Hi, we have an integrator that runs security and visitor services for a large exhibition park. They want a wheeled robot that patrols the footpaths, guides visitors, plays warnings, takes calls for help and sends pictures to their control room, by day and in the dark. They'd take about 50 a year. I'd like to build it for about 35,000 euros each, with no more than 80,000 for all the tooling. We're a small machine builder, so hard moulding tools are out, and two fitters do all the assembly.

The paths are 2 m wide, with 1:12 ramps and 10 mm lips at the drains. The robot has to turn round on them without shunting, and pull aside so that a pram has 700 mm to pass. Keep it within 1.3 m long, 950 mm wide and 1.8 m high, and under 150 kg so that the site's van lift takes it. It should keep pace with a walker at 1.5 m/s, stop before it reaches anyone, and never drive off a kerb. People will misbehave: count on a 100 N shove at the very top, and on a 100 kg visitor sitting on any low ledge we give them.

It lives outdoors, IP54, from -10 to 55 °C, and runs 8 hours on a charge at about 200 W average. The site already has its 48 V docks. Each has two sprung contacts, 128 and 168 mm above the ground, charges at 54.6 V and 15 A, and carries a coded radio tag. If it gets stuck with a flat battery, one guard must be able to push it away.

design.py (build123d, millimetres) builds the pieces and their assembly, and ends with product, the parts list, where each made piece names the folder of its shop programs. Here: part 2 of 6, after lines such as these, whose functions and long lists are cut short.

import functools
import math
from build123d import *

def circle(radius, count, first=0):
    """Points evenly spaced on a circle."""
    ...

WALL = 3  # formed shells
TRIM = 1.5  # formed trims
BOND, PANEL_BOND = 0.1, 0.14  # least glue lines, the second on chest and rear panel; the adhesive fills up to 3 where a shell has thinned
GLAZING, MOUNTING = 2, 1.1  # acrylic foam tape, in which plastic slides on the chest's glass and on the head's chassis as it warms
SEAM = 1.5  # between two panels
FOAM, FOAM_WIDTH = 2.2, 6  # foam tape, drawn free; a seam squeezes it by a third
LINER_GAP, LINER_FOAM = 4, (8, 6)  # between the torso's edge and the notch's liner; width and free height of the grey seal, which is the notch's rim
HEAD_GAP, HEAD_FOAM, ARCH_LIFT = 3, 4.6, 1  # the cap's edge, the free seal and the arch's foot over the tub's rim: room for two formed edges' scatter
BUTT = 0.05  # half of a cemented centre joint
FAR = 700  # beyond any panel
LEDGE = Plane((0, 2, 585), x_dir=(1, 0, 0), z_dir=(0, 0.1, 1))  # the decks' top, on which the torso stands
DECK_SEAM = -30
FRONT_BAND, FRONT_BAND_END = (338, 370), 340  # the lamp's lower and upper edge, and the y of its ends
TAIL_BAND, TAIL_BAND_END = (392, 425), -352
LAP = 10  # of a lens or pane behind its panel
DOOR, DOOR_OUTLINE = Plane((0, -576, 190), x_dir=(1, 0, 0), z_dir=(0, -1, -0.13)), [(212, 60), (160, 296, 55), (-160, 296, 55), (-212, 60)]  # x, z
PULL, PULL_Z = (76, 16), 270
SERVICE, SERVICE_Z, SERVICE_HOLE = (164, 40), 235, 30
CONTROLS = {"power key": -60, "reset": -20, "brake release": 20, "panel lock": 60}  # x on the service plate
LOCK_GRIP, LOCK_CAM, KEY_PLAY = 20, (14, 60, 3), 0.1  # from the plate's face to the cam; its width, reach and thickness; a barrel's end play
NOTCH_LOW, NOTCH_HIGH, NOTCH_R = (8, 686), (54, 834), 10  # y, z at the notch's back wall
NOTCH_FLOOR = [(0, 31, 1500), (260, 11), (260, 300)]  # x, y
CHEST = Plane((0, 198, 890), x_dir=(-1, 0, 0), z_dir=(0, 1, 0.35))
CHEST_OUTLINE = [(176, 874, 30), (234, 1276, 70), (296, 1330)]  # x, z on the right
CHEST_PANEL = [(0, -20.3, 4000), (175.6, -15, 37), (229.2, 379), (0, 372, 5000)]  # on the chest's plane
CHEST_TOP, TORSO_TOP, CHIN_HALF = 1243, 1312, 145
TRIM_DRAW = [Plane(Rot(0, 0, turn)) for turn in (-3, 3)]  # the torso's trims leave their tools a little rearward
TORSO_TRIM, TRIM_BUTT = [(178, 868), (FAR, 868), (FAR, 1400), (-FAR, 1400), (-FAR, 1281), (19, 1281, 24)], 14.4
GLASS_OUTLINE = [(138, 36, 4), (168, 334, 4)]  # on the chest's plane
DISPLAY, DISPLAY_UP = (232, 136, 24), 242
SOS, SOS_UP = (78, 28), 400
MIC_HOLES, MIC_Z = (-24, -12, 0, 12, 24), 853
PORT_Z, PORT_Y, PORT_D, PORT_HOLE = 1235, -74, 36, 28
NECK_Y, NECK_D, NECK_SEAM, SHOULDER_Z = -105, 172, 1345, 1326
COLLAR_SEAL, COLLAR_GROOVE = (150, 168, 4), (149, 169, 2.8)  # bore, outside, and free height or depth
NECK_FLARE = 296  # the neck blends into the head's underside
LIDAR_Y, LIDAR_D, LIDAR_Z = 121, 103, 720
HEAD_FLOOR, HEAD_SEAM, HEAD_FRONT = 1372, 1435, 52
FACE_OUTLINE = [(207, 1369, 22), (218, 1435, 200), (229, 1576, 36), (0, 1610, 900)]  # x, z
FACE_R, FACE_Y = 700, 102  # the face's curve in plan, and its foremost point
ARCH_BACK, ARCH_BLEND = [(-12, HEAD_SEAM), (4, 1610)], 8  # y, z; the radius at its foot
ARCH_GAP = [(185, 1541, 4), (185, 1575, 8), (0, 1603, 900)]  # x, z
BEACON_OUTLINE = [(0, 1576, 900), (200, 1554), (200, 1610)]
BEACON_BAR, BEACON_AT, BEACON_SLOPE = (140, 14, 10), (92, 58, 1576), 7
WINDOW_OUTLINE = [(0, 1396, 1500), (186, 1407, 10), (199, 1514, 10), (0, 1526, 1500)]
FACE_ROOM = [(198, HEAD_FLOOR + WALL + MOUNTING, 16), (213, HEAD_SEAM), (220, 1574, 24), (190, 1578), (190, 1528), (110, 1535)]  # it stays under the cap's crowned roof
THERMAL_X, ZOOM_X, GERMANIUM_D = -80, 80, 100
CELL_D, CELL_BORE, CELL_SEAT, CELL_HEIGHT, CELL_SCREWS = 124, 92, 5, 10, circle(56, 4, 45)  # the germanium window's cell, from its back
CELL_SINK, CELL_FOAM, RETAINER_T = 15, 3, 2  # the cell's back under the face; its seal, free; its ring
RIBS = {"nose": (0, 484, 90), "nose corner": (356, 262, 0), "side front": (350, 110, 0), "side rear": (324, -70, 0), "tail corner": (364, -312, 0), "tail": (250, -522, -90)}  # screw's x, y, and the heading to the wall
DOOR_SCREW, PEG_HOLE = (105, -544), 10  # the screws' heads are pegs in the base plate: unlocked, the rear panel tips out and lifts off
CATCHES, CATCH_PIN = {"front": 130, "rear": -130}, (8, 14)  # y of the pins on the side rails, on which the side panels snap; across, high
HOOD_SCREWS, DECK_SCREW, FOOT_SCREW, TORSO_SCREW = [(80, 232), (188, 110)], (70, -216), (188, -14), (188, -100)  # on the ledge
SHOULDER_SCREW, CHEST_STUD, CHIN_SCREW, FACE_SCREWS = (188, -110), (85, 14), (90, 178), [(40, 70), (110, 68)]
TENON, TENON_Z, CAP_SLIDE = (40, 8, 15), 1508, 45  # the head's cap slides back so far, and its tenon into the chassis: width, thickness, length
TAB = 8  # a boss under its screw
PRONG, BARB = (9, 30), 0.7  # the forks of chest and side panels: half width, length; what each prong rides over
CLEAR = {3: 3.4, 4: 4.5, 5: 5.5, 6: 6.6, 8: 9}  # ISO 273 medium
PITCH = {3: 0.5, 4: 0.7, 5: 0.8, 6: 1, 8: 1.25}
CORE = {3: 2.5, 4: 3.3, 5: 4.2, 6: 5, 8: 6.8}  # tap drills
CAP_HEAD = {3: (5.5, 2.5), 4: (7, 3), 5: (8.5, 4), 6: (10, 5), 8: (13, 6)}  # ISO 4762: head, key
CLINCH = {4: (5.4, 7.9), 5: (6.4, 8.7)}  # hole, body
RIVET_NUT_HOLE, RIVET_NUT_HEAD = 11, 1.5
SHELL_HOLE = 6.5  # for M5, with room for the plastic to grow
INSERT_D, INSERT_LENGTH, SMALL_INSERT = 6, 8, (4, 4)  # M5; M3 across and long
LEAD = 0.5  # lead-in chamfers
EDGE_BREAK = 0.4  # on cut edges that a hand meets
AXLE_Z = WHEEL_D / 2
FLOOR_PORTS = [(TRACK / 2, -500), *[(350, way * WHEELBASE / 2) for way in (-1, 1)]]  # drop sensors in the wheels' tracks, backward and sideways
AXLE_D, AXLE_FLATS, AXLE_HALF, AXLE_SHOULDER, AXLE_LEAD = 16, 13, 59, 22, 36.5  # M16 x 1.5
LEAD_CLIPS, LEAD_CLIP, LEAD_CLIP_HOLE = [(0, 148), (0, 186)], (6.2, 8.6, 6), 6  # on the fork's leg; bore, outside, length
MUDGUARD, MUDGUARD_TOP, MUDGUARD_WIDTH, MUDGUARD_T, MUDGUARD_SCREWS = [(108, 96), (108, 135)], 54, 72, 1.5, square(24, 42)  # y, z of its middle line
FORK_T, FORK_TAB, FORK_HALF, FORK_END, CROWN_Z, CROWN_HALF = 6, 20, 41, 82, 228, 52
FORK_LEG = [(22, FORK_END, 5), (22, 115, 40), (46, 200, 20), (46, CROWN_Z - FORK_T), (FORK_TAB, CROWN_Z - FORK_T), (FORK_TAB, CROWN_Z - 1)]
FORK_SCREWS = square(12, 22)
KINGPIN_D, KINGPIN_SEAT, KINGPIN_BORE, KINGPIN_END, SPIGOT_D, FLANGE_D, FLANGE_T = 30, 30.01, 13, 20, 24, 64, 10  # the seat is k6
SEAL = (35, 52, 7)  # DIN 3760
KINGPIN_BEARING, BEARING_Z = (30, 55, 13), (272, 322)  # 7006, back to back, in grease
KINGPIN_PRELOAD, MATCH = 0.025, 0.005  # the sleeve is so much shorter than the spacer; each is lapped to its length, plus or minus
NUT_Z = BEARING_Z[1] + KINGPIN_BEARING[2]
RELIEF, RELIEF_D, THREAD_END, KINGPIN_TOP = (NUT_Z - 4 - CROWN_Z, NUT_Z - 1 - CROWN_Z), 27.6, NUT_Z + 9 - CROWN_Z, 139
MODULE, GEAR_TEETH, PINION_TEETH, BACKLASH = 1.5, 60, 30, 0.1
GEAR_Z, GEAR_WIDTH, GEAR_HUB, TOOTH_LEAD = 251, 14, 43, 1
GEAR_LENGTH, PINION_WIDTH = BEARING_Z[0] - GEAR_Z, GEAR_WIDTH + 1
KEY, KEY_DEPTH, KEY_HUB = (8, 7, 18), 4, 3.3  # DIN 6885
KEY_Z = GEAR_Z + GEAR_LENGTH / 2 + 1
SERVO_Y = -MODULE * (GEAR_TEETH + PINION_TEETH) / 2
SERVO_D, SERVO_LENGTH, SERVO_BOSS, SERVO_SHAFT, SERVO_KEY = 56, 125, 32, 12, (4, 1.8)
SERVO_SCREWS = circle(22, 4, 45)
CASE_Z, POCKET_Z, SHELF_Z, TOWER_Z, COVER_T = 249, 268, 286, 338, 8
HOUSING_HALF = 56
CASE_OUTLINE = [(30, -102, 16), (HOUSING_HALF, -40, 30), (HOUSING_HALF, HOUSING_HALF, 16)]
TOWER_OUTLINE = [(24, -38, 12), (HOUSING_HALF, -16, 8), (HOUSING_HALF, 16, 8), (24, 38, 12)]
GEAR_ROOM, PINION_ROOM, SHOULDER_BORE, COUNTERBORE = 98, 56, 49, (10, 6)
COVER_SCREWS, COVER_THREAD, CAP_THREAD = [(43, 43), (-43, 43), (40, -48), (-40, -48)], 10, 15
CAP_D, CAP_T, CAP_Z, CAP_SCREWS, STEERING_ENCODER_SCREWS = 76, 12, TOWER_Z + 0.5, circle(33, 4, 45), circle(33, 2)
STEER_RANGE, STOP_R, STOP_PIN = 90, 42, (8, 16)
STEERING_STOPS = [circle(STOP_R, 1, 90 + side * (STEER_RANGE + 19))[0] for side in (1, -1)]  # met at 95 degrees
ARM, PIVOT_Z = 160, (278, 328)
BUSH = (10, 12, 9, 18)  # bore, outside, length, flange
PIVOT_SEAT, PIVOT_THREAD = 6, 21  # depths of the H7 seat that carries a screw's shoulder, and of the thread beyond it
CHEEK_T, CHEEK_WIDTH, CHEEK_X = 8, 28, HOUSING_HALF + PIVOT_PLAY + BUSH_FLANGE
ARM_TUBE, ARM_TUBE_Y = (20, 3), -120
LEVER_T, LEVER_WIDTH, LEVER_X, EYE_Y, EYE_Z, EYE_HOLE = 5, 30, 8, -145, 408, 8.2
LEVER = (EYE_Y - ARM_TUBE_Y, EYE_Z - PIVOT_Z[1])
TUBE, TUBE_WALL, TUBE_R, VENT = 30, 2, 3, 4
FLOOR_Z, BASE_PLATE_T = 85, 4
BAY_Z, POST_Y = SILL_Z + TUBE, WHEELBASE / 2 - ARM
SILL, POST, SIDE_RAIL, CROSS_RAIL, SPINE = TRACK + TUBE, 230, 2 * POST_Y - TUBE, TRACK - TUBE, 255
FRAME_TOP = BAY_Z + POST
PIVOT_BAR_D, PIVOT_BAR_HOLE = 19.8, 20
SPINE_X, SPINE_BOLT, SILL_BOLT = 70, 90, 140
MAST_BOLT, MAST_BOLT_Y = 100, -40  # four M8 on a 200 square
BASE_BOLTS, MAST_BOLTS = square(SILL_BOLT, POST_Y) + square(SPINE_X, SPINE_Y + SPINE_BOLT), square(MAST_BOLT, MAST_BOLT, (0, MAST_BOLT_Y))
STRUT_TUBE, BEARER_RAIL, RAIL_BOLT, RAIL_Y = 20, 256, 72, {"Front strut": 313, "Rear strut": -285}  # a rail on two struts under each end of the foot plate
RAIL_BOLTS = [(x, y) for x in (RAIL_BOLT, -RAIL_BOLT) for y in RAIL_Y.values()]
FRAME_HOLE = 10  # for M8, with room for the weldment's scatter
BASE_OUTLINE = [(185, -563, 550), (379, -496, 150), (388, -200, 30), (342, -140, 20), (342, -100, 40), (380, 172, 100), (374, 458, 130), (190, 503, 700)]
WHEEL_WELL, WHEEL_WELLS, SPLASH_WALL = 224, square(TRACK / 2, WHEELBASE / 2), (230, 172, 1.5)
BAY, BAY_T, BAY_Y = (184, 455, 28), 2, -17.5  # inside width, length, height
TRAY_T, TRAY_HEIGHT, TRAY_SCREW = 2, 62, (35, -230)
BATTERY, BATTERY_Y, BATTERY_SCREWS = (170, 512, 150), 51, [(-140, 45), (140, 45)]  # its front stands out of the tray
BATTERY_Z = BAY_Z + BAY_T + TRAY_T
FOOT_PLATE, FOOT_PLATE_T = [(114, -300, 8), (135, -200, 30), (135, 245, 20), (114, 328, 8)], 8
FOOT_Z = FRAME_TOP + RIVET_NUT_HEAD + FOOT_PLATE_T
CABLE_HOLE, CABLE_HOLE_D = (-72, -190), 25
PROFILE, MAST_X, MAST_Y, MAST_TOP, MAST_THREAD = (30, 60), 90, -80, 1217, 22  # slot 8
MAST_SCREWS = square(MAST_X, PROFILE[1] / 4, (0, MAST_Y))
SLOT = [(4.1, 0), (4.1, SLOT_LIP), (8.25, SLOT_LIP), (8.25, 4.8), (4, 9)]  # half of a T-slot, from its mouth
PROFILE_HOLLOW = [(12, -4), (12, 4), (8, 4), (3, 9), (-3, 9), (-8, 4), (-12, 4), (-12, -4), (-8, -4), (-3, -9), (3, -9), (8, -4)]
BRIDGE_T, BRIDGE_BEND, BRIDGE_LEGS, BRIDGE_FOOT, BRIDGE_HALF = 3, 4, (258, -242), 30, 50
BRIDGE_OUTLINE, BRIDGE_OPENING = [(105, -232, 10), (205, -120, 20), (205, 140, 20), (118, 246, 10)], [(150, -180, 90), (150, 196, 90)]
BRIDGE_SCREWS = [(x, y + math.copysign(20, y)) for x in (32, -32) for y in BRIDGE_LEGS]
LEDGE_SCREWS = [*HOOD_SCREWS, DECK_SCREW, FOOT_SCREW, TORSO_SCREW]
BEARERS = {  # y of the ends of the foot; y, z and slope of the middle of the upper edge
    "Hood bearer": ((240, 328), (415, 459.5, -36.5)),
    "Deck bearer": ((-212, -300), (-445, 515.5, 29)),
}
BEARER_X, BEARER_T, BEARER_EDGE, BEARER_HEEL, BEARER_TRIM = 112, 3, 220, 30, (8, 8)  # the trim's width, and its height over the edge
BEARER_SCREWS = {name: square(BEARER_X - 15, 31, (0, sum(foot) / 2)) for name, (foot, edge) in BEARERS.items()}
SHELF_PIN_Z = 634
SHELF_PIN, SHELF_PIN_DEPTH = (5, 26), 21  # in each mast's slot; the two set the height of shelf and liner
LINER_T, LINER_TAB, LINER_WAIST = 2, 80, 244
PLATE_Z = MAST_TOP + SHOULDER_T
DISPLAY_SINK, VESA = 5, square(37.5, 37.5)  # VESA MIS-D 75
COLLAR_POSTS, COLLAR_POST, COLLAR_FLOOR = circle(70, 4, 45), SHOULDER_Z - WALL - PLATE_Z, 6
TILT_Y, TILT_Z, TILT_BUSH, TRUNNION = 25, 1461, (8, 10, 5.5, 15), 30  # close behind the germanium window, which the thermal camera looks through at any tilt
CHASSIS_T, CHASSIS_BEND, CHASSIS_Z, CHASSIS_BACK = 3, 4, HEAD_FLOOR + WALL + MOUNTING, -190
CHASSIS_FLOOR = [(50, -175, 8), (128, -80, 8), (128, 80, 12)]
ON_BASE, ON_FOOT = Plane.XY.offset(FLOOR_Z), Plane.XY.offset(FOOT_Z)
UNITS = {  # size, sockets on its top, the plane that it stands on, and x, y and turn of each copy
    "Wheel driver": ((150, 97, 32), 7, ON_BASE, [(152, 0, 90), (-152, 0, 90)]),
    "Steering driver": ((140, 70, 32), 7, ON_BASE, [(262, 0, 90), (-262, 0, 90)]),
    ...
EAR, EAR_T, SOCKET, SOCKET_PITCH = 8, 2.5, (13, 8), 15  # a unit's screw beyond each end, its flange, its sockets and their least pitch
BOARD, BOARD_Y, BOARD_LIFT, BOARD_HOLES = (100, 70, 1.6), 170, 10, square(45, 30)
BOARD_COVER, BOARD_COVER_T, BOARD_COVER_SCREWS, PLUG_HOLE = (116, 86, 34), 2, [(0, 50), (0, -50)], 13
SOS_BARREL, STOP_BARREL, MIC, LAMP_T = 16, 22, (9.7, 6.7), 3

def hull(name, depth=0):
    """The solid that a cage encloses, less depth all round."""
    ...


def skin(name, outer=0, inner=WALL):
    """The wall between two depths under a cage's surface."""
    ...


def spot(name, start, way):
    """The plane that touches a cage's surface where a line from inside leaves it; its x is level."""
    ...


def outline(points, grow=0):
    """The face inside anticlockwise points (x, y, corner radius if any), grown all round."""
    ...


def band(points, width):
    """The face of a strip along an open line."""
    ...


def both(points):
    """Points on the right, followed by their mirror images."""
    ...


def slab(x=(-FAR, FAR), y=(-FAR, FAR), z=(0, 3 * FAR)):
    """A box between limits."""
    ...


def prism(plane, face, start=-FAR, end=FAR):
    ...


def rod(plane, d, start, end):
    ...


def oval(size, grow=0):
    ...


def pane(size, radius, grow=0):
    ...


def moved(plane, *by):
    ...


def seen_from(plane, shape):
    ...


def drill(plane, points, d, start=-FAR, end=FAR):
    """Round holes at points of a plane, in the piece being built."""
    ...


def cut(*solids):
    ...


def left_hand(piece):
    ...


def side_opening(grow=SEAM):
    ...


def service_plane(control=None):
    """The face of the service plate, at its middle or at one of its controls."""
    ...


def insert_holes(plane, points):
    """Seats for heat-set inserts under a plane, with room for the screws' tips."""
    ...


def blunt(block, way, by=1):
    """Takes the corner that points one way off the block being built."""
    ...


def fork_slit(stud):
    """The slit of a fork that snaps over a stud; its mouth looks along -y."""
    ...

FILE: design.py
def make_panel_stop():
    """The rear panel's upper edge leans on it, the lock's cam turns behind its tab, and the battery slides out under it."""
    top, x, tab = DOOR_OUTLINE[1][1] - SERVICE_Z, CONTROLS["panel lock"], LOCK_CAM[1] - 12
    plan = outline([(-105, top - 6), (x - 9, top - 6), (x - 9, tab, 3), (x + 20, tab, 3), (x + 30, top - 6), (105, top - 6), (105, top + 25), (-105, top + 25)])
    with BuildPart() as stop:
        add(seen_from(service_plane(), hull("base", WALL + PANEL_BOND)) & prism(Plane.XY, plan, -LOCK_GRIP, 0))
    return stop.part


def make_service_plate():
    """Gives the rear panel's controls a flat seat."""
    controls = [(x, 0) for x in CONTROLS.values()]
    with BuildPart() as plate:
        extrude(pane(SERVICE, 6), -10)
        chamfer(plate.edges().group_by(Axis.Z)[-1], 1)
        cut(seen_from(service_plane(), hull("base", -BOND)))
        drill(Plane.XY, controls, SERVICE_HOLE, end=-WALL)
        drill(Plane.XY, controls, SOS_BARREL + 0.2)
    return plate.part


def make_door_pull():
    face = Plane((0, spot("base", (0, 0, PULL_Z), (0, -1, 0)).origin.Y, PULL_Z), x_dir=(1, 0, 0), z_dir=(0, -1, 0))
    with BuildPart() as pull:
        add(hull("base", WALL + PANEL_BOND) & prism(face, oval(PULL, LAP), -14, 0))
        add(prism(face, oval(PULL), -12, 2))
        cut(prism(face, oval(PULL, -2), -11))
    return pull.part


# ---------------------------------------------------------------- torso shells
def notch_y(z):
    return NOTCH_LOW[0] + (NOTCH_HIGH[0] - NOTCH_LOW[0]) * (z - NOTCH_LOW[1]) / (NOTCH_HIGH[1] - NOTCH_LOW[1])


def notch(grow=0):
    """All that lies ahead of the notch's back wall and under its ceiling."""
    return prism(Plane.YZ, outline([(notch_y(450), 450), (FAR, 450), (FAR, NOTCH_HIGH[1]), (*NOTCH_HIGH, NOTCH_R)], grow))


def chest_opening(grow=0):
    return prism(Plane.XZ, outline(both(CHEST_OUTLINE), grow), -FAR, 60)


def under_ledge(height):
    return prism(LEDGE, Face.make_rect(2 * FAR, 2 * FAR), -FAR, height)


def port_planes():
    return [spot("torso", (0, PORT_Y, PORT_Z), way) for way in ((1, 0, 0), (-1, 0, 0), (0, -1, 0))]


def make_torso_shell():
    with BuildPart() as shell:
        add(skin("torso") & slab(z=(540, TORSO_TOP)))
        cut(under_ledge(SEAM), notch(LINER_GAP), chest_opening(SEAM), slab(x=(-CHIN_HALF, CHIN_HALF), y=(100, FAR)))
        cut(*[rod(plane, PORT_HOLE, -10, 10) for plane in port_planes()])
    return shell.part


@functools.cache
def make_torso_trim_right():
    """Stiffens the shell's free edge round the shoulders and the chest; its halves butt at the back."""
    with BuildPart() as trim:
        add(seen_from(TRIM_DRAW[0], skin("torso", -BOND - TRIM, -BOND)) & prism(Plane.YZ, outline(TORSO_TRIM), TRIM_BUTT))
        cut(slab(z=(TORSO_TOP - 2, 3 * FAR)), *[seen_from(TRIM_DRAW[0], front) for front in (chest_opening(SEAM + 2), slab(x=(0, CHIN_HALF + 15), y=(100, FAR)))])
    return trim.part


def make_torso_trim_left():
    return left_hand(make_torso_trim_right())


def make_torso_foot():
    with BuildPart() as foot:
        add(skin("foot") & notch(LINER_GAP - SEAM))
        cut(under_ledge(SEAM), slab(z=(NOTCH_LOW[1], 3 * FAR)))
    return foot.part


def make_notch_floor():
    with BuildPart() as floor:
        add(skin("foot") & prism(Plane.XY.offset(LIDAR_Z), outline(both(NOTCH_FLOOR))))
        cut(slab(z=(0, NOTCH_LOW[1] + 2 * BOND)), rod(Plane((0, LIDAR_Y, LIDAR_Z)), LIDAR_D + 3, 0, 40))
    return floor.part


def make_chest_panel():
    with BuildPart() as panel:
        add(seen_from(CHEST, skin("torso")) & prism(Plane.XY, outline(both(CHEST_PANEL)), -50))
        cut(prism(Plane.XY, outline(both(GLASS_OUTLINE))))
    return panel.part


def make_chest_glass():
    with BuildPart() as glass:
        add(skin("torso", WALL + GLAZING, 2 * WALL + GLAZING) & prism(CHEST, outline(both(GLASS_OUTLINE), LAP), -50))
        cut(prism(moved(CHEST, 0, DISPLAY_UP), pane(DISPLAY, 4, 1)))
    return glass.part


def chin_width():
    return slab((SEAM - CHIN_HALF, CHIN_HALF - SEAM), (100, FAR))


def make_chin_plate():
    with BuildPart() as plate:
        add(skin("torso") & (chin_width() & slab(z=(NOTCH_HIGH[1] + 0.5, CHEST_OUTLINE[0][1] - SEAM))))
        drill(Plane.XZ, [(x, MIC_Z) for x in MIC_HOLES], 3)
    return plate.part


def make_shoulder_top():
    (low, knee, high), edge = CHEST_OUTLINE, TORSO_TOP + SEAM
    corner = knee[0] + (high[0] - knee[0]) * (edge - knee[1]) / (high[1] - knee[1])
    flank = prism(Plane.XZ, outline([(FAR, low[1]), (FAR, edge), (corner, edge, 6), knee, low[:2]]))
    with BuildPart() as top:
        add(skin("torso") & slab(z=(CHEST_TOP + SEAM, 3 * FAR)))
        cut(flank, flank.mirror(Plane.YZ), slab(y=(-FAR, NECK_Y), z=(0, edge)), prism(moved(CHEST, 0, SOS_UP), oval(SOS, 0.5), -15))
        neck = Plane((0, NECK_Y, SHOULDER_Z))
        drill(neck, [(0, 0)], 70, -10, 10)
        drill(neck, COLLAR_POSTS, SHELL_HOLE, -10, 10)
    return top.part


def make_sos_holder():
    seat = moved(CHEST, 0, SOS_UP)
    with BuildPart() as holder:
        add(hull("torso", WALL + BOND) & prism(seat, oval(SOS, 7), -16))
        cut(prism(seat, oval(SOS, 0.5), -13), rod(seat, 16.2, -20, 0))
    return holder.part


def make_sos_cap():
    with BuildPart() as cap:
        extrude(oval(SOS), 11)
        fillet(cap.edges().group_by(Axis.Z)[-1], 2.5)
        drill(Plane.XY, [(0, 0)], 12.2, 0, 3)
    return cap.part


def boss(cage, plane, screw, y, height, slanted=True):
    """A block bonded to a shell's right wall between two y, with a tab that reaches in to its screw; it stands on plane."""
    middle = plane.from_local_coords((0, sum(y) / 2, height))
    wall = round(spot(cage, tuple(middle), (1, 0, 0)).origin.X)
    profile = outline([(screw[0] - 10, 0), (FAR, 0), (FAR, height), (wall - 16, height), (screw[0] + 10, TAB), (screw[0] - 10, TAB)])
    with BuildPart() as block:
        add(prism(Plane.XZ, profile, -y[1], -y[0]) & seen_from(plane, hull(cage, WALL + BOND)))
        if slanted:
            blunt(block.part, RIGHT, 2)
        drill(Plane.XY, [screw], SHELL_HOLE)
    return block.part


@functools.cache
def make_foot_boss_right():
    return boss("foot", LEDGE, FOOT_SCREW, (FOOT_SCREW[1] - 10, FOOT_SCREW[1] + 60), 50)


def make_foot_boss_left():
    return left_hand(make_foot_boss_right())


@functools.cache
def make_waist_boss_right():
    return boss("torso", LEDGE, TORSO_SCREW, (TORSO_SCREW[1] - 12, TORSO_SCREW[1] + 30), 40)


def make_waist_boss_left():
    return left_hand(make_waist_boss_right())


@functools.cache
def make_shoulder_boss_right():
    return boss("torso", Plane.XY.offset(PLATE_Z), SHOULDER_SCREW, (SHOULDER_SCREW[1] - 22, SHOULDER_SCREW[1] + 12), 45)


def make_shoulder_boss_left():
    return left_hand(make_shoulder_boss_right())


def make_chest_hanger():
    """Two forks snap onto studs, so that the chest panel comes off once its chin screws are out."""
    (x, y), stud, level = CHEST_STUD, CAP_HEAD[5][0], Plane.XY.offset(PLATE_Z)
    half = x + PRONG[0]
    profile = outline([(y - 8, PLATE_Z), (FAR, PLATE_Z), (FAR, CHEST_TOP - 6), (56, CHEST_TOP - 6), (50, PLATE_Z + TAB), (y - 8, PLATE_Z + TAB)])
    with BuildPart() as hanger:
        add(hull("torso", WALL + PANEL_BOND) & prism(Plane.YZ, profile, -half, half))
        drill(level, both([CHEST_STUD]), stud + 0.3)
        cut(*[prism(moved(level, *p), fork_slit(stud)) for p in both([CHEST_STUD])], prism(moved(level, 0, y), pane((2 * (x - PRONG[0]), 2 * PRONG[1]), 5)))
    return hanger.part


def make_chin_block():
    """Joins chin plate and chest panel, closes the seam between them, and holds the microphone."""
    half, back = CHIN_SCREW[0] + 12, CHIN_SCREW[1] - 10
    profile = outline([(back, NOTCH_HIGH[1]), (FAR, NOTCH_HIGH[1]), (FAR, 900), (184, 900), (back, 868)])
    wings = prism(Plane.YZ, outline([(196, NOTCH_HIGH[1]), (FAR, NOTCH_HIGH[1]), (FAR, 882), (185, 882)])) & chin_width()
    with BuildPart() as block:
        add([prism(Plane.YZ, profile, -half, half), wings])
        add(hull("torso", WALL + PANEL_BOND), mode=Mode.INTERSECT)
        cut(prism(moved(Plane.XZ, 0, MIC_Z), oval((60, 10)), -FAR, -205))
        drill(Plane.XZ, [(0, MIC_Z)], 9.9)
        insert_holes(Plane((0, CHIN_SCREW[1], NOTCH_HIGH[1]), x_dir=(1, 0, 0), z_dir=(0, 0, -1)), both([(CHIN_SCREW[0], 0)]))
    return block.part


def turned(profile, mode=Mode.ADD):
    """Revolves points (diameter, z) about z, in the piece being built."""
    revolve(Plane.XZ * Face(Wire.make_polygon([(d / 2, z) for d, z in profile])), Axis.Z, mode=mode)


def make_neck_collar():
    """Its upper lip runs inside the head's neck, so that rain runs off; the seal in its groove lies outside the screws."""
    seam = NECK_SEAM - SHOULDER_Z - SEAM / 2
    with BuildPart() as collar:
        turned([(70, 0), (NECK_D, 0), (NECK_D, seam), (NECK_D - 10, seam), (NECK_D - 10, seam + 8), (NECK_D - 16, seam + 8), (NECK_D - 16, COLLAR_FLOOR), (70, COLLAR_FLOOR)])
        turned(ring(*COLLAR_GROOVE[:2], 0, COLLAR_GROOVE[2]), Mode.SUBTRACT)
        drill(Plane.XY, COLLAR_POSTS, CLEAR[5])
    return collar.part


# ---------------------------------------------------------------- head shells
def make_head_neck():
    top = HEAD_FLOOR - BOND - NECK_SEAM
    with BuildPart() as neck:
        turned([(NECK_D - 6, SEAM / 2), (NECK_D, SEAM / 2), (NECK_D, 12), (NECK_D + 12, 15), (NECK_FLARE, top - 2), (NECK_FLARE, top + 12), (NECK_FLARE - 30, top + 12), (NECK_FLARE - 30, top - 1), (NECK_D - 6, 16)])
        cut(seen_from(Plane((0, NECK_Y, NECK_SEAM)), hull("tub", -BOND)))
    return neck.part


def make_head_tub():
    with BuildPart() as tub:
        add(skin("tub") & slab(y=(-FAR, HEAD_FRONT), z=(0, HEAD_SEAM)))
        drill(Plane.XY.offset(HEAD_FLOOR), [(0, NECK_Y)], 70)
    return tub.part


def make_head_cap():
    with BuildPart() as cap:
        add(skin("cap") & slab(y=(-FAR, HEAD_FRONT), z=(HEAD_SEAM + HEAD_GAP, 3 * FAR)))
    return cap.part


def make_cap_boss():
    """Its tenon's ramp draws the back of the cap down on the seal."""
    (width, thick, length), root = TENON, CHASSIS_BACK + CHASSIS_T
    low, high = TENON_Z - thick / 2, TENON_Z + thick / 2
    with BuildPart() as block:
        add(hull("cap", WALL + BOND) & slab((-45, 45), (root, root + 30), (low, 3 * FAR)))
        add(prism(Plane.YZ, outline([(root, low), (root, high), (root - 5, high), (root - length, high - 3), (root - length, low)]), -width / 2, width / 2))
    return block.part


@functools.cache
def make_arch_right():
    """Arch and face frame are halves that fit the printer, cemented and filled before they are painted."""
    low, heel = HEAD_SEAM + ARCH_LIFT, ARCH_BACK[0][0]
    side = [(HEAD_FRONT, low), (HEAD_FRONT, 1610), ARCH_BACK[1], (heel, low + 1, ARCH_BLEND), (heel - ARCH_BLEND, low + 1), (heel - ARCH_BLEND, low)]
    with BuildPart() as arch:
        add(prism(Plane.XZ, outline(both(FACE_OUTLINE))))
        add(prism(Plane.YZ, outline(side), BUTT), mode=Mode.INTERSECT)
        cut(prism(Plane.XZ, outline(both([(ARCH_GAP[0][0], 1500), *ARCH_GAP[1:]]))), hull("cap", -BOND))
    return arch.part


def make_arch_left():
    return left_hand(make_arch_right())


def face_drum(depth):
    """The solid behind the face's curve, less depth; chin and brow fall back."""
    r = FACE_R - depth
    profile = Plane((0, FACE_Y - FACE_R, 0), x_dir=(1, 1, 0), z_dir=(1, -1, 0)) * outline([(500, 1350), (r - 18, 1350), (r, 1385, 20), (r, 1568, 70), (r - 30, 1620), (500, 1620)])
    return Solid.revolve(profile, 90, Axis((0, FACE_Y - FACE_R, 0), (0, 0, 1)))


@functools.cache
def make_face_frame_right():
    with BuildPart() as frame:
        add(prism(Plane.XZ, outline(both(FACE_OUTLINE)), -FAR, -HEAD_FRONT - BOND) & face_drum(0))
        cut(prism(Plane.XZ, outline(both(FACE_ROOM))) & face_drum(WALL), slab(x=(-FAR, BUTT)))
        cut(*[prism(Plane.XZ, outline(both(opening))) for opening in (WINDOW_OUTLINE, ARCH_GAP)])
        cut(slab(y=(0, HEAD_FRONT + SEAM), z=(0, HEAD_SEAM + HEAD_GAP)))  # room for the seal on the tub
        cut(slab((175, 195), (0, 63), (1560, 1570)))  # way for the beacon's lead, which the end of the lens closes
        drill(Plane.XY.offset(CHASSIS_Z), FACE_SCREWS, CLEAR[4], -20, 0)
    return frame.part


def make_face_frame_left():
    return left_hand(make_face_frame_right())


def germanium_plane():
    """The back of the germanium window and of its cell."""
    way = Vector(THERMAL_X, math.sqrt(FACE_R**2 - THERMAL_X**2), 0).normalized()
    return Plane(Vector(0, FACE_Y - FACE_R, TILT_Z) + way * (FACE_R - CELL_SINK), z_dir=way)


def make_head_window():
    with BuildPart() as window:
        add(face_drum(WALL + BOND) & prism(Plane.XZ, outline(both(WINDOW_OUTLINE), 6), -FAR, 0))
        cut(face_drum(2 * WALL + BOND), rod(germanium_plane(), GERMANIUM_D + 0.4, 0, CELL_SINK))
    return window.part


def make_window_cell():
    """Its spigot enters the head's window and its flange is bonded behind it. The germanium lies on a seal against its ledge, with 0.5 of play all round."""
    spigot, seat, (insert, length) = GERMANIUM_D, GERMANIUM_D + 1, SMALL_INSERT
    with BuildPart() as cell:
        add(rod(Plane.XY, CELL_D, 0, CELL_SINK) & seen_from(germanium_plane(), face_drum(2 * (WALL + BOND))))
        turned([(0, 0), (spigot, 0), (spigot, CELL_HEIGHT - LEAD), (spigot - 2 * LEAD, CELL_HEIGHT), (0, CELL_HEIGHT)])
        turned([(0, 0), (seat + 2 * LEAD, 0), (seat, LEAD), (seat, CELL_SEAT), (CELL_BORE, CELL_SEAT), (CELL_BORE + 2, CELL_HEIGHT), (0, CELL_HEIGHT)], Mode.SUBTRACT)
        drill(Plane.XY, CELL_SCREWS, insert, 0, length + 1.5)
    return cell.part


def make_window_retainer():
    with BuildPart() as retainer:
        with BuildSketch():
            Circle(CELL_D / 2)
            Circle(CELL_BORE / 2, mode=Mode.SUBTRACT)
        extrude(amount=RETAINER_T)
        drill(Plane.XY, CELL_SCREWS, CLEAR[3])
    return retainer.part


def beacon_place(side):
    return Pos(side * BEACON_AT[0], *BEACON_AT[1:]) * Rot(0, side * BEACON_SLOPE, 0)


@functools.cache
def make_beacon_lens_right():
    with BuildPart() as lens:
        add(prism(Plane.XZ, outline(both(BEACON_OUTLINE)), -FAR, -6) & face_drum(0))
        add(prism(Plane.XZ, outline(both(ARCH_GAP), -BOND)), mode=Mode.INTERSECT)
        cut(slab(x=(-FAR, BUTT)))
        cut(prism(Plane(beacon_place(1)), outline([(-72, -8), (110, -8), (110, 8), (-72, 8)]), -BEACON_BAR[2] / 2))  # the lamp's channel
        cut(prism(Plane(beacon_place(1)), outline([(-82, -46), (82, -46), (82, -12), (-82, -12)]), -BEACON_BAR[2] / 2))  # cored out
    return lens.part


def make_beacon_lens_left():
    return left_hand(make_beacon_lens_right())


# ---------------------------------------------------------------- seals against rain
def tape(*limits, less=()):
    """Foam tape as it is laid: what lies within all the limits."""
    with BuildPart() as seal:
        add(limits[0])
        for limit in limits[1:]:
            add(limit, mode=Mode.INTERSECT)
        cut(*less)
    return seal.part


@functools.cache
def make_deck_seal_right():
    edge = DECK_SEAM + SEAM / 2
    return tape(skin("base", 0, FOAM_WIDTH), slab((BRIDGE_OUTLINE[1][0] + 5, FAR), (edge - FOAM, edge), (TAIL_BAND[1], FAR)), less=[side_opening()])


def make_deck_seal_left():
    return left_hand(make_deck_seal_right())


@functools.cache
def make_side_seal_right():
    return tape(skin("base", 0, FOAM_WIDTH), slab((0, FAR), (TAIL_BAND_END + 2, FRONT_BAND_END - 2), (FRONT_BAND[1] + 8, FAR)), side_opening(FOAM),
                less=[side_opening(0), slab(y=(-FAR, 0), z=(0, TAIL_BAND[1]))])


def make_side_seal_left():
    return left_hand(make_side_seal_right())


def make_waist_seal():
    bosses = hull("torso", WALL) & slab(y=(TORSO_SCREW[1] - 15, FOOT_SCREW[1] + 65))
    return tape(skin("torso", 0, FOAM_WIDTH), under_ledge(FOAM), less=[under_ledge(0), bosses])


def make_torso_seal():
    """Round the shoulders, the chest and the chin plate's ends; drawn as squeezed."""
    chin = slab((-CHIN_HALF, CHIN_HALF), (100, FAR), (NOTCH_HIGH[1] + 0.5, CHEST_OUTLINE[0][1]))
    edges = slab(z=(TORSO_TOP, TORSO_TOP + SEAM)) + (chest_opening(SEAM) & slab(z=(0, TORSO_TOP))) + chin
    return tape(skin("torso"), edges, less=[chest_opening(), chin_width(), prism(CHEST, outline(both(CHEST_PANEL)), -50)])


def make_notch_seal():
    """A bead in the corner between the notch's floor and back wall; rain runs along it and off the sides."""
    return tape(skin("foot", -WALL, 0), notch(-LINER_T), slab(z=(NOTCH_LOW[1] + 1, 3 * FAR)), less=[notch(-LINER_T - FOAM_WIDTH)])


@functools.cache
def make_liner_seal_right():
    """On the liner's back; the torso's edge sinks 2 into it."""
    width, height = LINER_FOAM
    return tape(skin("torso", 0, width), (notch(height) - notch()) & slab((CHIN_HALF, FAR), (-300, 300), (NOTCH_LOW[1], 3 * FAR)))


def make_liner_seal_left():
    return left_hand(make_liner_seal_right())


@functools.cache
def make_foot_seal_right():
    return tape(skin("torso"), (notch(LINER_GAP) - notch(LINER_GAP - FOAM)) & slab((0, FAR), (-300, 300), (540, NOTCH_LOW[1])), less=[under_ledge(FOAM)])


def make_foot_seal_left():
    return left_hand(make_foot_seal_right())


def make_glazing_tape():
    return tape(skin("torso", WALL + BUTT, WALL + GLAZING - BUTT), prism(CHEST, outline(both(GLASS_OUTLINE), LAP), -50), less=[prism(CHEST, outline(both(GLASS_OUTLINE)))])


def make_mounting_tape():
    """Between the head's tub and its chassis."""
    floor = Plane.XY.offset(HEAD_FLOOR + WALL)
    return tape(prism(floor, outline(both(CHASSIS_FLOOR)), 0, MOUNTING), slab(y=(-FAR, HEAD_FRONT - 2)), less=[rod(moved(floor, 0, NECK_Y), 70, -10, 10)])


def make_chest_seal():
    edge = CHEST_TOP + SEAM
    return tape(skin("torso", 0, FOAM_WIDTH), slab(z=(edge - FOAM, edge)), chest_opening())


def make_display_seal():
    seat = moved(CHEST, 0, DISPLAY_UP, -DISPLAY_SINK)
    return tape(prism(seat, pane(DISPLAY, 4, 1.5), -10, 0), less=[prism(seat, pane(DISPLAY, 4))])


def make_lidar_seal():
    return round_part(ring(LIDAR_D, LIDAR_D + 2 * FOAM, 12, 22))


def make_head_seal():
    """It lies on the tub's rim, with a leg down the wall, and is trimmed back beside the arch; the cap's edge sinks 1.6 into it."""
    arch = slab(y=(ARCH_BACK[0][0] - ARCH_BLEND - 1, FAR), z=(HEAD_SEAM, HEAD_SEAM + 2 * HEAD_FOAM)) - hull("cap")
    wall = skin("tub", -1, WALL) & slab(z=(0, HEAD_SEAM))
    return tape(skin("tub", 0, WALL + 8), slab(y=(-FAR, HEAD_FRONT), z=(HEAD_SEAM - 5, HEAD_SEAM + HEAD_FOAM)), less=[wall, arch])


def make_collar_seal():
    return round_part(ring(*COLLAR_SEAL[:2], 0, COLLAR_SEAL[2]))


def make_window_seal():
    return round_part(ring(CELL_BORE, GERMANIUM_D, WALL, WALL + CELL_FOAM))


def make_face_seal():
    """Between the face and the tub; higher up, face, arch and cap are cemented into one cover."""
    back = -HEAD_FRONT - SEAM
    return tape(prism(Plane.XZ, outline(both(FACE_OUTLINE), -0.5), back, back + FOAM), slab(z=(0, HEAD_SEAM + HEAD_GAP)), less=[prism(Plane.XZ, outline(both(FACE_ROOM)))])


# ---------------------------------------------------------------- steering
def tap(plane, points, d, depth):
    """Blind threads under a plane, with their drills' run-out."""
    drill(plane, points, d, -depth, 0)
    drill(plane, points, CORE[d], -depth - 3 * PITCH[d], 0)


def pivot_seats(plane, points):
    tap(plane, points, 8, PIVOT_THREAD)
    drill(plane, points, BUSH[0], -PIVOT_SEAT, 0)


def folded(plane, points, t, radius, start, end):
    """Sheet along points on its middle line, bent to an inside radius."""
    line = [points[0], *[(*p[:2], (p[2] if len(p) > 2 else radius) + t / 2) for p in points[1:-1]], points[-1]]
    return prism(plane, band(line, t), start, end)


def sleeve(bore, outside, length):
    """The profile of a ring with its edges broken."""
    return [(bore + 2 * LEAD, 0), (outside - 2 * LEAD, 0), (outside, LEAD), (outside, length - LEAD), (outside - 2 * LEAD, length), (bore + 2 * LEAD, length), (bore, length - LEAD), (bore, LEAD)]


def under(z=0):
    """A level plane that looks down, with x mirrored."""
    return Plane((0, 0, z), x_dir=(-1, 0, 0), z_dir=(0, 0, -1))


def make_fork_crown():
    with BuildPart() as crown:
        with BuildSketch():
            RectangleRounded(2 * (FORK_HALF + FORK_T), 2 * CROWN_HALF, 5)
            with Locations(*both([(FORK_HALF + FORK_T, 0)])):
                Rectangle(2 * FORK_T, 2 * FORK_TAB + 0.3, mode=Mode.SUBTRACT)
        extrude(amount=FORK_T)
        drill(Plane.XY, [(0, 0)], SPIGOT_D)
        drill(Plane.XY, FORK_SCREWS, CLEAR[6])
        drill(Plane.XY, [(0, STOP_R)], STOP_PIN[0])
        drill(Plane.XY, MUDGUARD_SCREWS, 4)
    return crown.part


def make_fork_leg():
    """Its slot takes the flats of the hub motor's axle."""
    slot = slab(x=(-AXLE_FLATS / 2 - 0.1, AXLE_FLATS / 2 + 0.1))
    with BuildPart() as leg:
        extrude(outline(both(FORK_LEG)), FORK_T)
        cut(slot & slab(y=(0, AXLE_Z)), slot & rod(moved(Plane.XY, 0, AXLE_Z), AXLE_D, 0, FAR))
        drill(Plane.XY, LEAD_CLIPS, LEAD_CLIP_HOLE)
    return leg.part


def make_mudguard():
    """Turns with the fork, and sheds the tyre's spray back through the wheel's well."""
    top = CROWN_Z - FORK_T - MUDGUARD_T / 2
    with BuildPart() as guard:
        add(folded(Plane.YZ, both([*MUDGUARD, (MUDGUARD_TOP, top)]), MUDGUARD_T, 2, -MUDGUARD_WIDTH / 2, MUDGUARD_WIDTH / 2))
        cut(prism(Plane.XY.offset(top), pane((40, 60), 6)))  # clears the fork's screws
        drill(Plane.XY, MUDGUARD_SCREWS, CLEAR[4])
    return guard.part


def kingpin_profile():
    spigot, end, shoulder = SPIGOT_D - 0.3, KINGPIN_END - 0.04, GEAR_Z - CROWN_Z
    return [
        (KINGPIN_BORE + 4, -4), (spigot - 1, -4), (spigot, -3.5), (spigot, 0), (FLANGE_D - 1, 0), (FLANGE_D, LEAD), (FLANGE_D, FLANGE_T - LEAD), (FLANGE_D - 1, FLANGE_T),
        (SEAL[0], FLANGE_T), (SEAL[0], shoulder - 1), (SEAL[0] - 0.8, shoulder), (KINGPIN_SEAT, shoulder), (KINGPIN_SEAT, RELIEF[0] - 1), (KINGPIN_D - 0.6, RELIEF[0]),
        (RELIEF_D, RELIEF[0]), (RELIEF_D, RELIEF[1]), (KINGPIN_D, RELIEF[1]), (KINGPIN_D, THREAD_END - 1.2), (RELIEF_D, THREAD_END),
        (end, THREAD_END), (end, KINGPIN_TOP - LEAD), (end - 1, KINGPIN_TOP), (KINGPIN_BORE + 2, KINGPIN_TOP), (KINGPIN_BORE, KINGPIN_TOP - 1), (KINGPIN_BORE, -2),
    ]


def make_kingpin():
    with BuildPart() as pin:
        turned(kingpin_profile())
        with BuildSketch(moved(Plane.YZ, 0, KEY_Z - CROWN_Z, KINGPIN_D / 2 - KEY_DEPTH)):
            SlotOverall(KEY[2], KEY[0], rotation=90)
        extrude(amount=KEY[1], mode=Mode.SUBTRACT)
        drill(Plane.XY, FORK_SCREWS, 6, 0, FLANGE_T)
    return pin.part


def teeth(count):
    """The face of a spur gear of 20 degrees, with a tooth on x."""
    pitch, pressure = MODULE * count / 2, math.radians(20)
    base, root, tip = pitch * math.cos(pressure), pitch - 1.25 * MODULE, pitch + MODULE
    foot = max(base, root + 0.4 * MODULE)

    def half(r):
        roll = math.acos(base / r)
        return (math.pi * MODULE / 2 - BACKLASH) / (2 * pitch) + math.tan(pressure) - pressure - math.tan(roll) + roll

    edges, flank = [], [(root, half(foot) + 0.22 * MODULE / root), *[(r, half(r)) for r in (foot, pitch, tip)]]
    for k in range(count):
        up, down, following = [[Vector(circle(r, 1, 360 * n / count + side * math.degrees(a))[0]) for r, a in flank] for n, side in ((k, -1), (k, 1), (k + 1, -1))]
        edges += [Edge.make_line(*up[:2]), Edge.make_three_point_arc(*up[1:]), Edge.make_line(up[3], down[3])]
        edges += [Edge.make_three_point_arc(*down[:0:-1]), Edge.make_line(down[1], down[0]), Edge.make_line(down[0], following[0])]
    return Face(Wire(edges))


def gear_profile():
    tip = MODULE * (GEAR_TEETH + 2)
    return [(KINGPIN_D + 1, 0), (tip, 0), (tip, GEAR_WIDTH - TOOTH_LEAD), (tip - 2 * TOOTH_LEAD, GEAR_WIDTH), (GEAR_HUB, GEAR_WIDTH), *sleeve(KINGPIN_D + 0.03, GEAR_HUB, GEAR_LENGTH)[3:]]


def pinion_profile():
    tip = MODULE * (PINION_TEETH + 2)
    return [(SERVO_SHAFT + 1, 0), (tip - 2 * TOOTH_LEAD, 0), (tip, TOOTH_LEAD), (tip, PINION_WIDTH), *sleeve(SERVO_SHAFT, tip, PINION_WIDTH)[5:]]


def spur_gear(count, profile, key_width, key_reach):
    with BuildPart() as gear:
        turned(profile)
        extrude(teeth(count), GEAR_LENGTH, mode=Mode.INTERSECT)
        cut(slab((0, key_reach), (-key_width / 2, key_width / 2)))
    return gear.part


def make_steering_gear():
    return spur_gear(GEAR_TEETH, gear_profile(), KEY[0], KINGPIN_D / 2 + KEY_HUB)


def make_steering_pinion():
    return spur_gear(PINION_TEETH, pinion_profile(), SERVO_KEY[0], SERVO_SHAFT / 2 + SERVO_KEY[1])


def make_steering_housing():
    servo = Plane((0, SERVO_Y, 0))
    with BuildPart() as housing:
        add(prism(Plane.XY, outline(both(CASE_OUTLINE)), CASE_Z, SHELF_Z))
        add(prism(Plane.XY, outline(both(TOWER_OUTLINE)), SHELF_Z, TOWER_Z))
        cut(rod(Plane.XY, GEAR_ROOM, 0, POCKET_Z), rod(servo, PINION_ROOM, 0, POCKET_Z), rod(servo, SERVO_BOSS, 0, SHELF_Z))
        cut(rod(Plane.XY, SHOULDER_BORE, 0, FAR), rod(Plane.XY, KINGPIN_BEARING[1], BEARING_Z[0], FAR))
        chamfer([e for e in housing.edges() if e.is_closed and e.center().Z > SHELF_Z - 1], LEAD)
        drill(servo, SERVO_SCREWS, CLEAR[5])
        drill(servo, SERVO_SCREWS, COUNTERBORE[0], end=POCKET_Z + COUNTERBORE[1])
        tap(under(CASE_Z), COVER_SCREWS, 5, COVER_THREAD)
        tap(Plane.XY.offset(TOWER_Z), CAP_SCREWS, 5, CAP_THREAD)
        for side in (1, -1):
            pivot_seats(sideways(side, HOUSING_HALF), [(0, z) for z in PIVOT_Z])
    return housing.part


def sideways(side, x, y=0, z=0):
    """An upright plane that looks right (1) or left (-1), at x on that side."""
    return Plane((side * x, y, z), x_dir=(0, side, 0), z_dir=(side, 0, 0))

def make_gear_cover():
    with BuildPart() as cover:
        extrude(outline(both(CASE_OUTLINE)), COVER_T)
        drill(Plane.XY, [(0, 0)], SEAL[1])
        chamfer(cover.edges().filter_by(lambda e: e.is_closed).sort_by(Axis.Z)[-1], LEAD)
        drill(Plane.XY, COVER_SCREWS, CLEAR[5])
        drill(Plane.XY, STEERING_STOPS, 6)
    return cover.part


def spacer_profile(bearing, seats, bore):
    return sleeve(bore, bearing[1] - 0.1, seats[1] - seats[0] - bearing[2])


def make_kingpin_spacer():
    with BuildPart() as spacer:
        turned(spacer_profile(KINGPIN_BEARING, BEARING_Z, SHOULDER_BORE))
    return spacer.part


def sleeve_profile(bearing, seats, preload=0):
    """Between the inner rings, and as long as the spacer less the preload: it takes the press past the balls as the shaft goes in."""
    return sleeve(bearing[0] + 0.2, bearing[0] + round((bearing[1] - bearing[0]) / 3), seats[1] - seats[0] - bearing[2] - preload)


def make_kingpin_sleeve():
    with BuildPart() as spacer:
        turned(sleeve_profile(KINGPIN_BEARING, BEARING_Z, KINGPIN_PRELOAD))
    return spacer.part


def cap_profile():
    spigot, low = KINGPIN_BEARING[1] - 0.05, NUT_Z - CAP_Z
    return [(SHOULDER_BORE, low), (spigot - 1, low), (spigot, low + LEAD), (spigot, 0), *sleeve(SHOULDER_BORE, CAP_D, CAP_T)[1:-1]]


def make_bearing_cap():
    with BuildPart() as cap:
        turned(cap_profile())
        drill(Plane.XY, CAP_SCREWS, CLEAR[5])
        drill(Plane.XY, STEERING_ENCODER_SCREWS, 4)
    return cap.part


# ---------------------------------------------------------------- suspension
def make_arm_cheek():
    with BuildPart() as cheek:
        with BuildSketch():
            SlotCenterPoint((ARM / 2, 0), (ARM, 0), CHEEK_WIDTH)
            with Locations((0, 0), (ARM, 0)):
                Circle(BUSH[1] / 2, mode=Mode.SUBTRACT)
        extrude(amount=CHEEK_T)
    return cheek.part


def make_arm_tube():
    with BuildPart() as tube:
        Cylinder(ARM_TUBE[0] / 2, 2 * CHEEK_X)
        Hole(ARM_TUBE[0] / 2 - ARM_TUBE[1])
        drill(Plane.XZ, [(0, 0)], VENT, 0)
    return tube.part


def make_damper_lever():
    with BuildPart() as lever:
        with BuildSketch():
            SlotCenterPoint(Vector(LEVER) / 2, LEVER, LEVER_WIDTH)
        extrude(amount=LEVER_T)
        drill(Plane.XY, [(0, 0)], ARM_TUBE[0] + 0.3)
        drill(Plane.XY, [LEVER], EYE_HOLE)
    return lever.part


def make_damper_lug():
    eye = EYE_Z - FRAME_TOP
    with BuildPart() as lug:
        extrude(outline(both([(20, 0), (11, eye + 12, 10)])), LEVER_T)
        drill(Plane.XY, [(0, eye)], EYE_HOLE)
    return lug.part


# ---------------------------------------------------------------- frame and battery
def frame_tube(length, holes, d, through=False):
    """Square tube along x, with holes in its lower wall or in both."""
    with BuildPart() as tube:
        with BuildSketch(Plane.YZ):
            RectangleRounded(TUBE, TUBE, TUBE_R)
            RectangleRounded(TUBE - 2 * TUBE_WALL, TUBE - 2 * TUBE_WALL, TUBE_R - TUBE_WALL, mode=Mode.SUBTRACT)
        extrude(amount=length / 2, both=True)
        drill(Plane.XY, [(x, 0) for x in holes], d, end=FAR * through)
    return tube.part


def make_sill():
    return frame_tube(SILL, (-SILL_BOLT, SILL_BOLT), RIVET_NUT_HOLE)


def make_spine():
    return frame_tube(SPINE, [SPINE_BOLT], RIVET_NUT_HOLE)


def make_post():
    return frame_tube(POST, [z - BAY_Z - POST / 2 for z in PIVOT_Z], PIVOT_BAR_HOLE, True)


def make_side_rail():
    return frame_tube(SIDE_RAIL, [0], VENT)


def make_cross_rail():
    return frame_tube(CROSS_RAIL, (-MAST_BOLT, MAST_BOLT), RIVET_NUT_HOLE)


def make_bearer_rail():
    return frame_tube(BEARER_RAIL, (-RAIL_BOLT, RAIL_BOLT), RIVET_NUT_HOLE)


def strut_line(name):
    """From the top of a sill to the underside of a bearer's rail: length, and lean from upright."""
    run, rise = abs(RAIL_Y[name]) - POST_Y, POST - TUBE
    return math.hypot(run, rise), math.degrees(math.atan2(run, rise))


def strut(name):
    """Square tube along z, with parallel mitres and a drain at its foot."""
    length, lean = strut_line(name)
    with BuildPart() as tube:
        with BuildSketch():
            RectangleRounded(STRUT_TUBE, STRUT_TUBE, TUBE_R)
            RectangleRounded(STRUT_TUBE - 2 * TUBE_WALL, STRUT_TUBE - 2 * TUBE_WALL, TUBE_R - TUBE_WALL, mode=Mode.SUBTRACT)
        extrude(amount=FAR, both=True)
        add(prism(Plane(Rot(lean, 0, 0)), Face.make_rect(FAR, FAR), 0, POST - TUBE), mode=Mode.INTERSECT)
        drill(Plane.XZ, [(0, STRUT_TUBE)], VENT, end=0)
    return tube.part


def make_front_strut():
    return strut("Front strut")


def make_rear_strut():
    return strut("Rear strut")


def strut_places(name):
    """One under each web of a bearer."""
    way = math.copysign(1, RAIL_Y[name])
    return [Pos(x, way * POST_Y, BAY_Z) * Rot(0, 0, 90 - 90 * way) * Rot(-strut_line(name)[1], 0, 0) for x in (BEARER_X, -BEARER_X)]


def make_pivot_bar():
    """Finished on the lathe, and welded in while a jig holds it by its seats."""
    with BuildPart() as bar:
        Cylinder(PIVOT_BAR_D / 2, 2 * HOUSING_HALF)
        for end in (Plane.XY.offset(HOUSING_HALF), under(-HOUSING_HALF)):
            pivot_seats(end, [(0, 0)])
        ends = bar.edges().filter_by(GeomType.CIRCLE).group_by(Axis.Z)
        chamfer(ends[0] + ends[-1], LEAD)
    return bar.part


def make_catch_pin():
    with BuildPart() as pin:
        add(rod(Plane.XY, CATCH_PIN[0], 0, CATCH_PIN[1]))
    return pin.part


def make_splash_wall():
    """Keeps a tyre's spray off the drivers."""
    with BuildPart() as wall:
        extrude(pane(SPLASH_WALL, 10), SPLASH_WALL[2])
    return wall.part


def unit_planes(name):
    size, sockets, plane, copies = UNITS[name]
    return [Plane(plane.location * Pos(x, y) * Rot(0, 0, turn)) for x, y, turn in copies]


def ears(*planes):
    """Where the screws of the units on these planes go in."""
    return [moved(at, end * (unit[0][0] / 2 + EAR)) for name, unit in UNITS.items() if unit[2] in planes for at in unit_planes(name) for end in (1, -1)]


def rib_screws():
    return both([rib[:2] for rib in RIBS.values()])


def base_blank():
    """The base plate before its edges are broken."""
    with BuildPart() as plate:
        add(prism(ON_BASE, outline(both(BASE_OUTLINE)), -BASE_PLATE_T, 0))
        drill(ON_BASE, WHEEL_WELLS, WHEEL_WELL)
        drill(ON_BASE, BASE_BOLTS, FRAME_HOLE)
        drill(ON_BASE, rib_screws(), SHELL_HOLE)
        drill(ON_BASE, both([DOOR_SCREW]), PEG_HOLE)
        drill(ON_BASE, both(FLOOR_PORTS), PORT_HOLE)
        cut(*[rod(ear, CLINCH[4][0], -FAR, 0) for ear in ears(ON_BASE)])
    return plate.part


def make_base_plate():
    with BuildPart() as plate:
        add(base_blank())
        faces = plate.faces().filter_by(Plane.XY)
        rim = [edge for face in faces for edge in face.outer_wire().edges()]
        wells = [edge for edge in faces.edges() if edge.is_closed and math.isclose(2 * edge.radius, WHEEL_WELL)]
        chamfer(rim + wells, EDGE_BREAK)
    return plate.part


def channel(inside, height, t, z):
    x = (inside + t) / 2
    return folded(Plane.XZ, [(-x, z + height), (-x, z + t / 2), (x, z + t / 2), (x, z + height)], t, t, -BAY_Y - BAY[1] / 2, -BAY_Y + BAY[1] / 2)


def make_battery_bay():
    with BuildPart() as bay:
        add(channel(BAY[0], BAY[2], BAY_T, BAY_Z))
        drill(Plane.XY, both([TRAY_SCREW]), CLINCH[5][0])
    return bay.part


def make_battery_tray():
    with BuildPart() as tray:
        add(channel(BATTERY[0], TRAY_HEIGHT, TRAY_T, BAY_Z + BAY_T))
        drill(Plane.XY, both([TRAY_SCREW]), SHELL_HOLE)
        drill(moved(Plane.YZ, BATTERY_Y, BATTERY_Z), BATTERY_SCREWS, SHELL_HOLE)
    return tray.part


# ---------------------------------------------------------------- mast
def make_foot_plate():
    with BuildPart() as plate:
        add(prism(ON_FOOT, outline(both(FOOT_PLATE)), -FOOT_PLATE_T, 0))
        drill(ON_FOOT, MAST_BOLTS + RAIL_BOLTS, FRAME_HOLE)
        drill(ON_FOOT, MAST_SCREWS, CLEAR[8])
        drill(ON_FOOT, [CABLE_HOLE], CABLE_HOLE_D)
        drill(ON_FOOT, sum(BEARER_SCREWS.values(), BRIDGE_SCREWS), 5)
        drill(moved(ON_FOOT, 0, BOARD_Y), BOARD_HOLES, 3)
        drill(moved(ON_FOOT, 0, BOARD_Y), BOARD_COVER_SCREWS, 4)
        cut(*[rod(ear, 4, -FAR, 0) for ear in ears(ON_FOOT)])
    return plate.part


def mast_section():
    """The corners of a 30 x 60 profile with six T-slots, anticlockwise."""
    half, points = PROFILE[0] / 2, []
    for y, turn in ((-half, 0), (half, 0), (half, 90), (half, 180), (-half, 180), (-half, 270)):
        side = [(half, -half), *[(half - depth, -w) for w, depth in SLOT], *[(half - depth, w) for w, depth in SLOT[::-1]]]
        points += [Vector(p).rotate(Axis.Z, turn) + Vector(0, y) for p in side]
    return [(round(p.X, 2), round(p.Y, 2)) for p in points if abs(p.Y) > 1]


def make_mast():
    cores = [(0, PROFILE[1] / 4), (0, -PROFILE[1] / 4)]
    with BuildPart() as mast:
        with BuildSketch():
            Polygon(*mast_section(), align=None)
            Polygon(*PROFILE_HOLLOW, align=None, mode=Mode.SUBTRACT)
            with Locations(*cores):
                Circle(CORE[8] / 2, mode=Mode.SUBTRACT)
        extrude(amount=MAST_TOP - FOOT_Z)
        for end in (under(), Plane.XY.offset(MAST_TOP - FOOT_Z)):
            drill(end, cores, 8, -MAST_THREAD, 0)
        drill(Plane.XZ, [(0, SHELF_PIN_Z - FOOT_Z)], SHELF_PIN[0], end=0)
    return mast.part


def crossing(plane, y=None, z=None):
    """The point (y, z) of a plane that is parallel to x, given one of the two."""
    at, normal = plane.origin, plane.z_dir
    return (y, at.Z - (y - at.Y) * normal.Y / normal.Z) if z is None else (at.Y - (z - at.Z) * normal.Z / normal.Y, z)


def make_waist_bridge():
    """Carries the decks' ledge and the torso's foot."""
    foot, top = FOOT_Z + BRIDGE_T / 2, LEDGE.offset(-WALL - BRIDGE_T / 2)
    front, rear = [[(y + math.copysign(BRIDGE_FOOT, y), foot), (y, foot), crossing(top, y)] for y in BRIDGE_LEGS]
    with BuildPart() as bridge:
        add(folded(Plane.YZ, front + rear[::-1], BRIDGE_T, BRIDGE_BEND, -BRIDGE_HALF, BRIDGE_HALF))
        add(prism(top, outline(both(BRIDGE_OUTLINE)), -BRIDGE_T / 2, BRIDGE_T / 2))
        cut(prism(top, outline(both(BRIDGE_OPENING)), -10, 10))
        drill(top, both(LEDGE_SCREWS), CLINCH[5][0], -10, 10)
        drill(ON_FOOT, BRIDGE_SCREWS, SHELL_HOLE, 0, 10)
    return bridge.part


def bearer_edge(name):
    """The middle of a bearer's upper edge; its y runs along the edge."""
    y, z, slope = BEARERS[name][1]
    return Pos(0, y, z) * Rot(slope, 0, 0)


def bearer(name):
    """A channel on the foot plate, over a rail of the frame, whose two webs carry whoever leans or sits on a deck."""
    near, far = BEARERS[name][0]
    way, z = math.copysign(1, near), FOOT_Z + BEARER_T / 2
    high, low = [(bearer_edge(name) * Pos(0, end * way * BEARER_EDGE / 2)).position for end in (-1, 1)]
    web = [(near, 0), (far, 0), (far, z + 12), (low.Y, low.Z - 15, 4), (low.Y, low.Z), (high.Y, high.Z), (near, z + BEARER_HEEL, 10)]
    with BuildPart() as channel:
        add(folded(Plane.XZ, both([(BEARER_X, FAR), (BEARER_X, z)]), BEARER_T, BRIDGE_BEND, -FAR, FAR))
        add(prism(Plane.YZ, outline(web)), mode=Mode.INTERSECT)
        cut(prism(moved(ON_FOOT, 0, near), pane((2 * BRIDGE_HALF + 10, 130), 5), -10, 10))  # clears the bridge's foot
        drill(ON_FOOT, BEARER_SCREWS[name], CLEAR[5])
        drill(ON_FOOT, RAIL_BOLTS, FRAME_HOLE)
    return channel.part


def make_hood_bearer():
    return bearer("Hood bearer")


def make_deck_bearer():
    return bearer("Deck bearer")
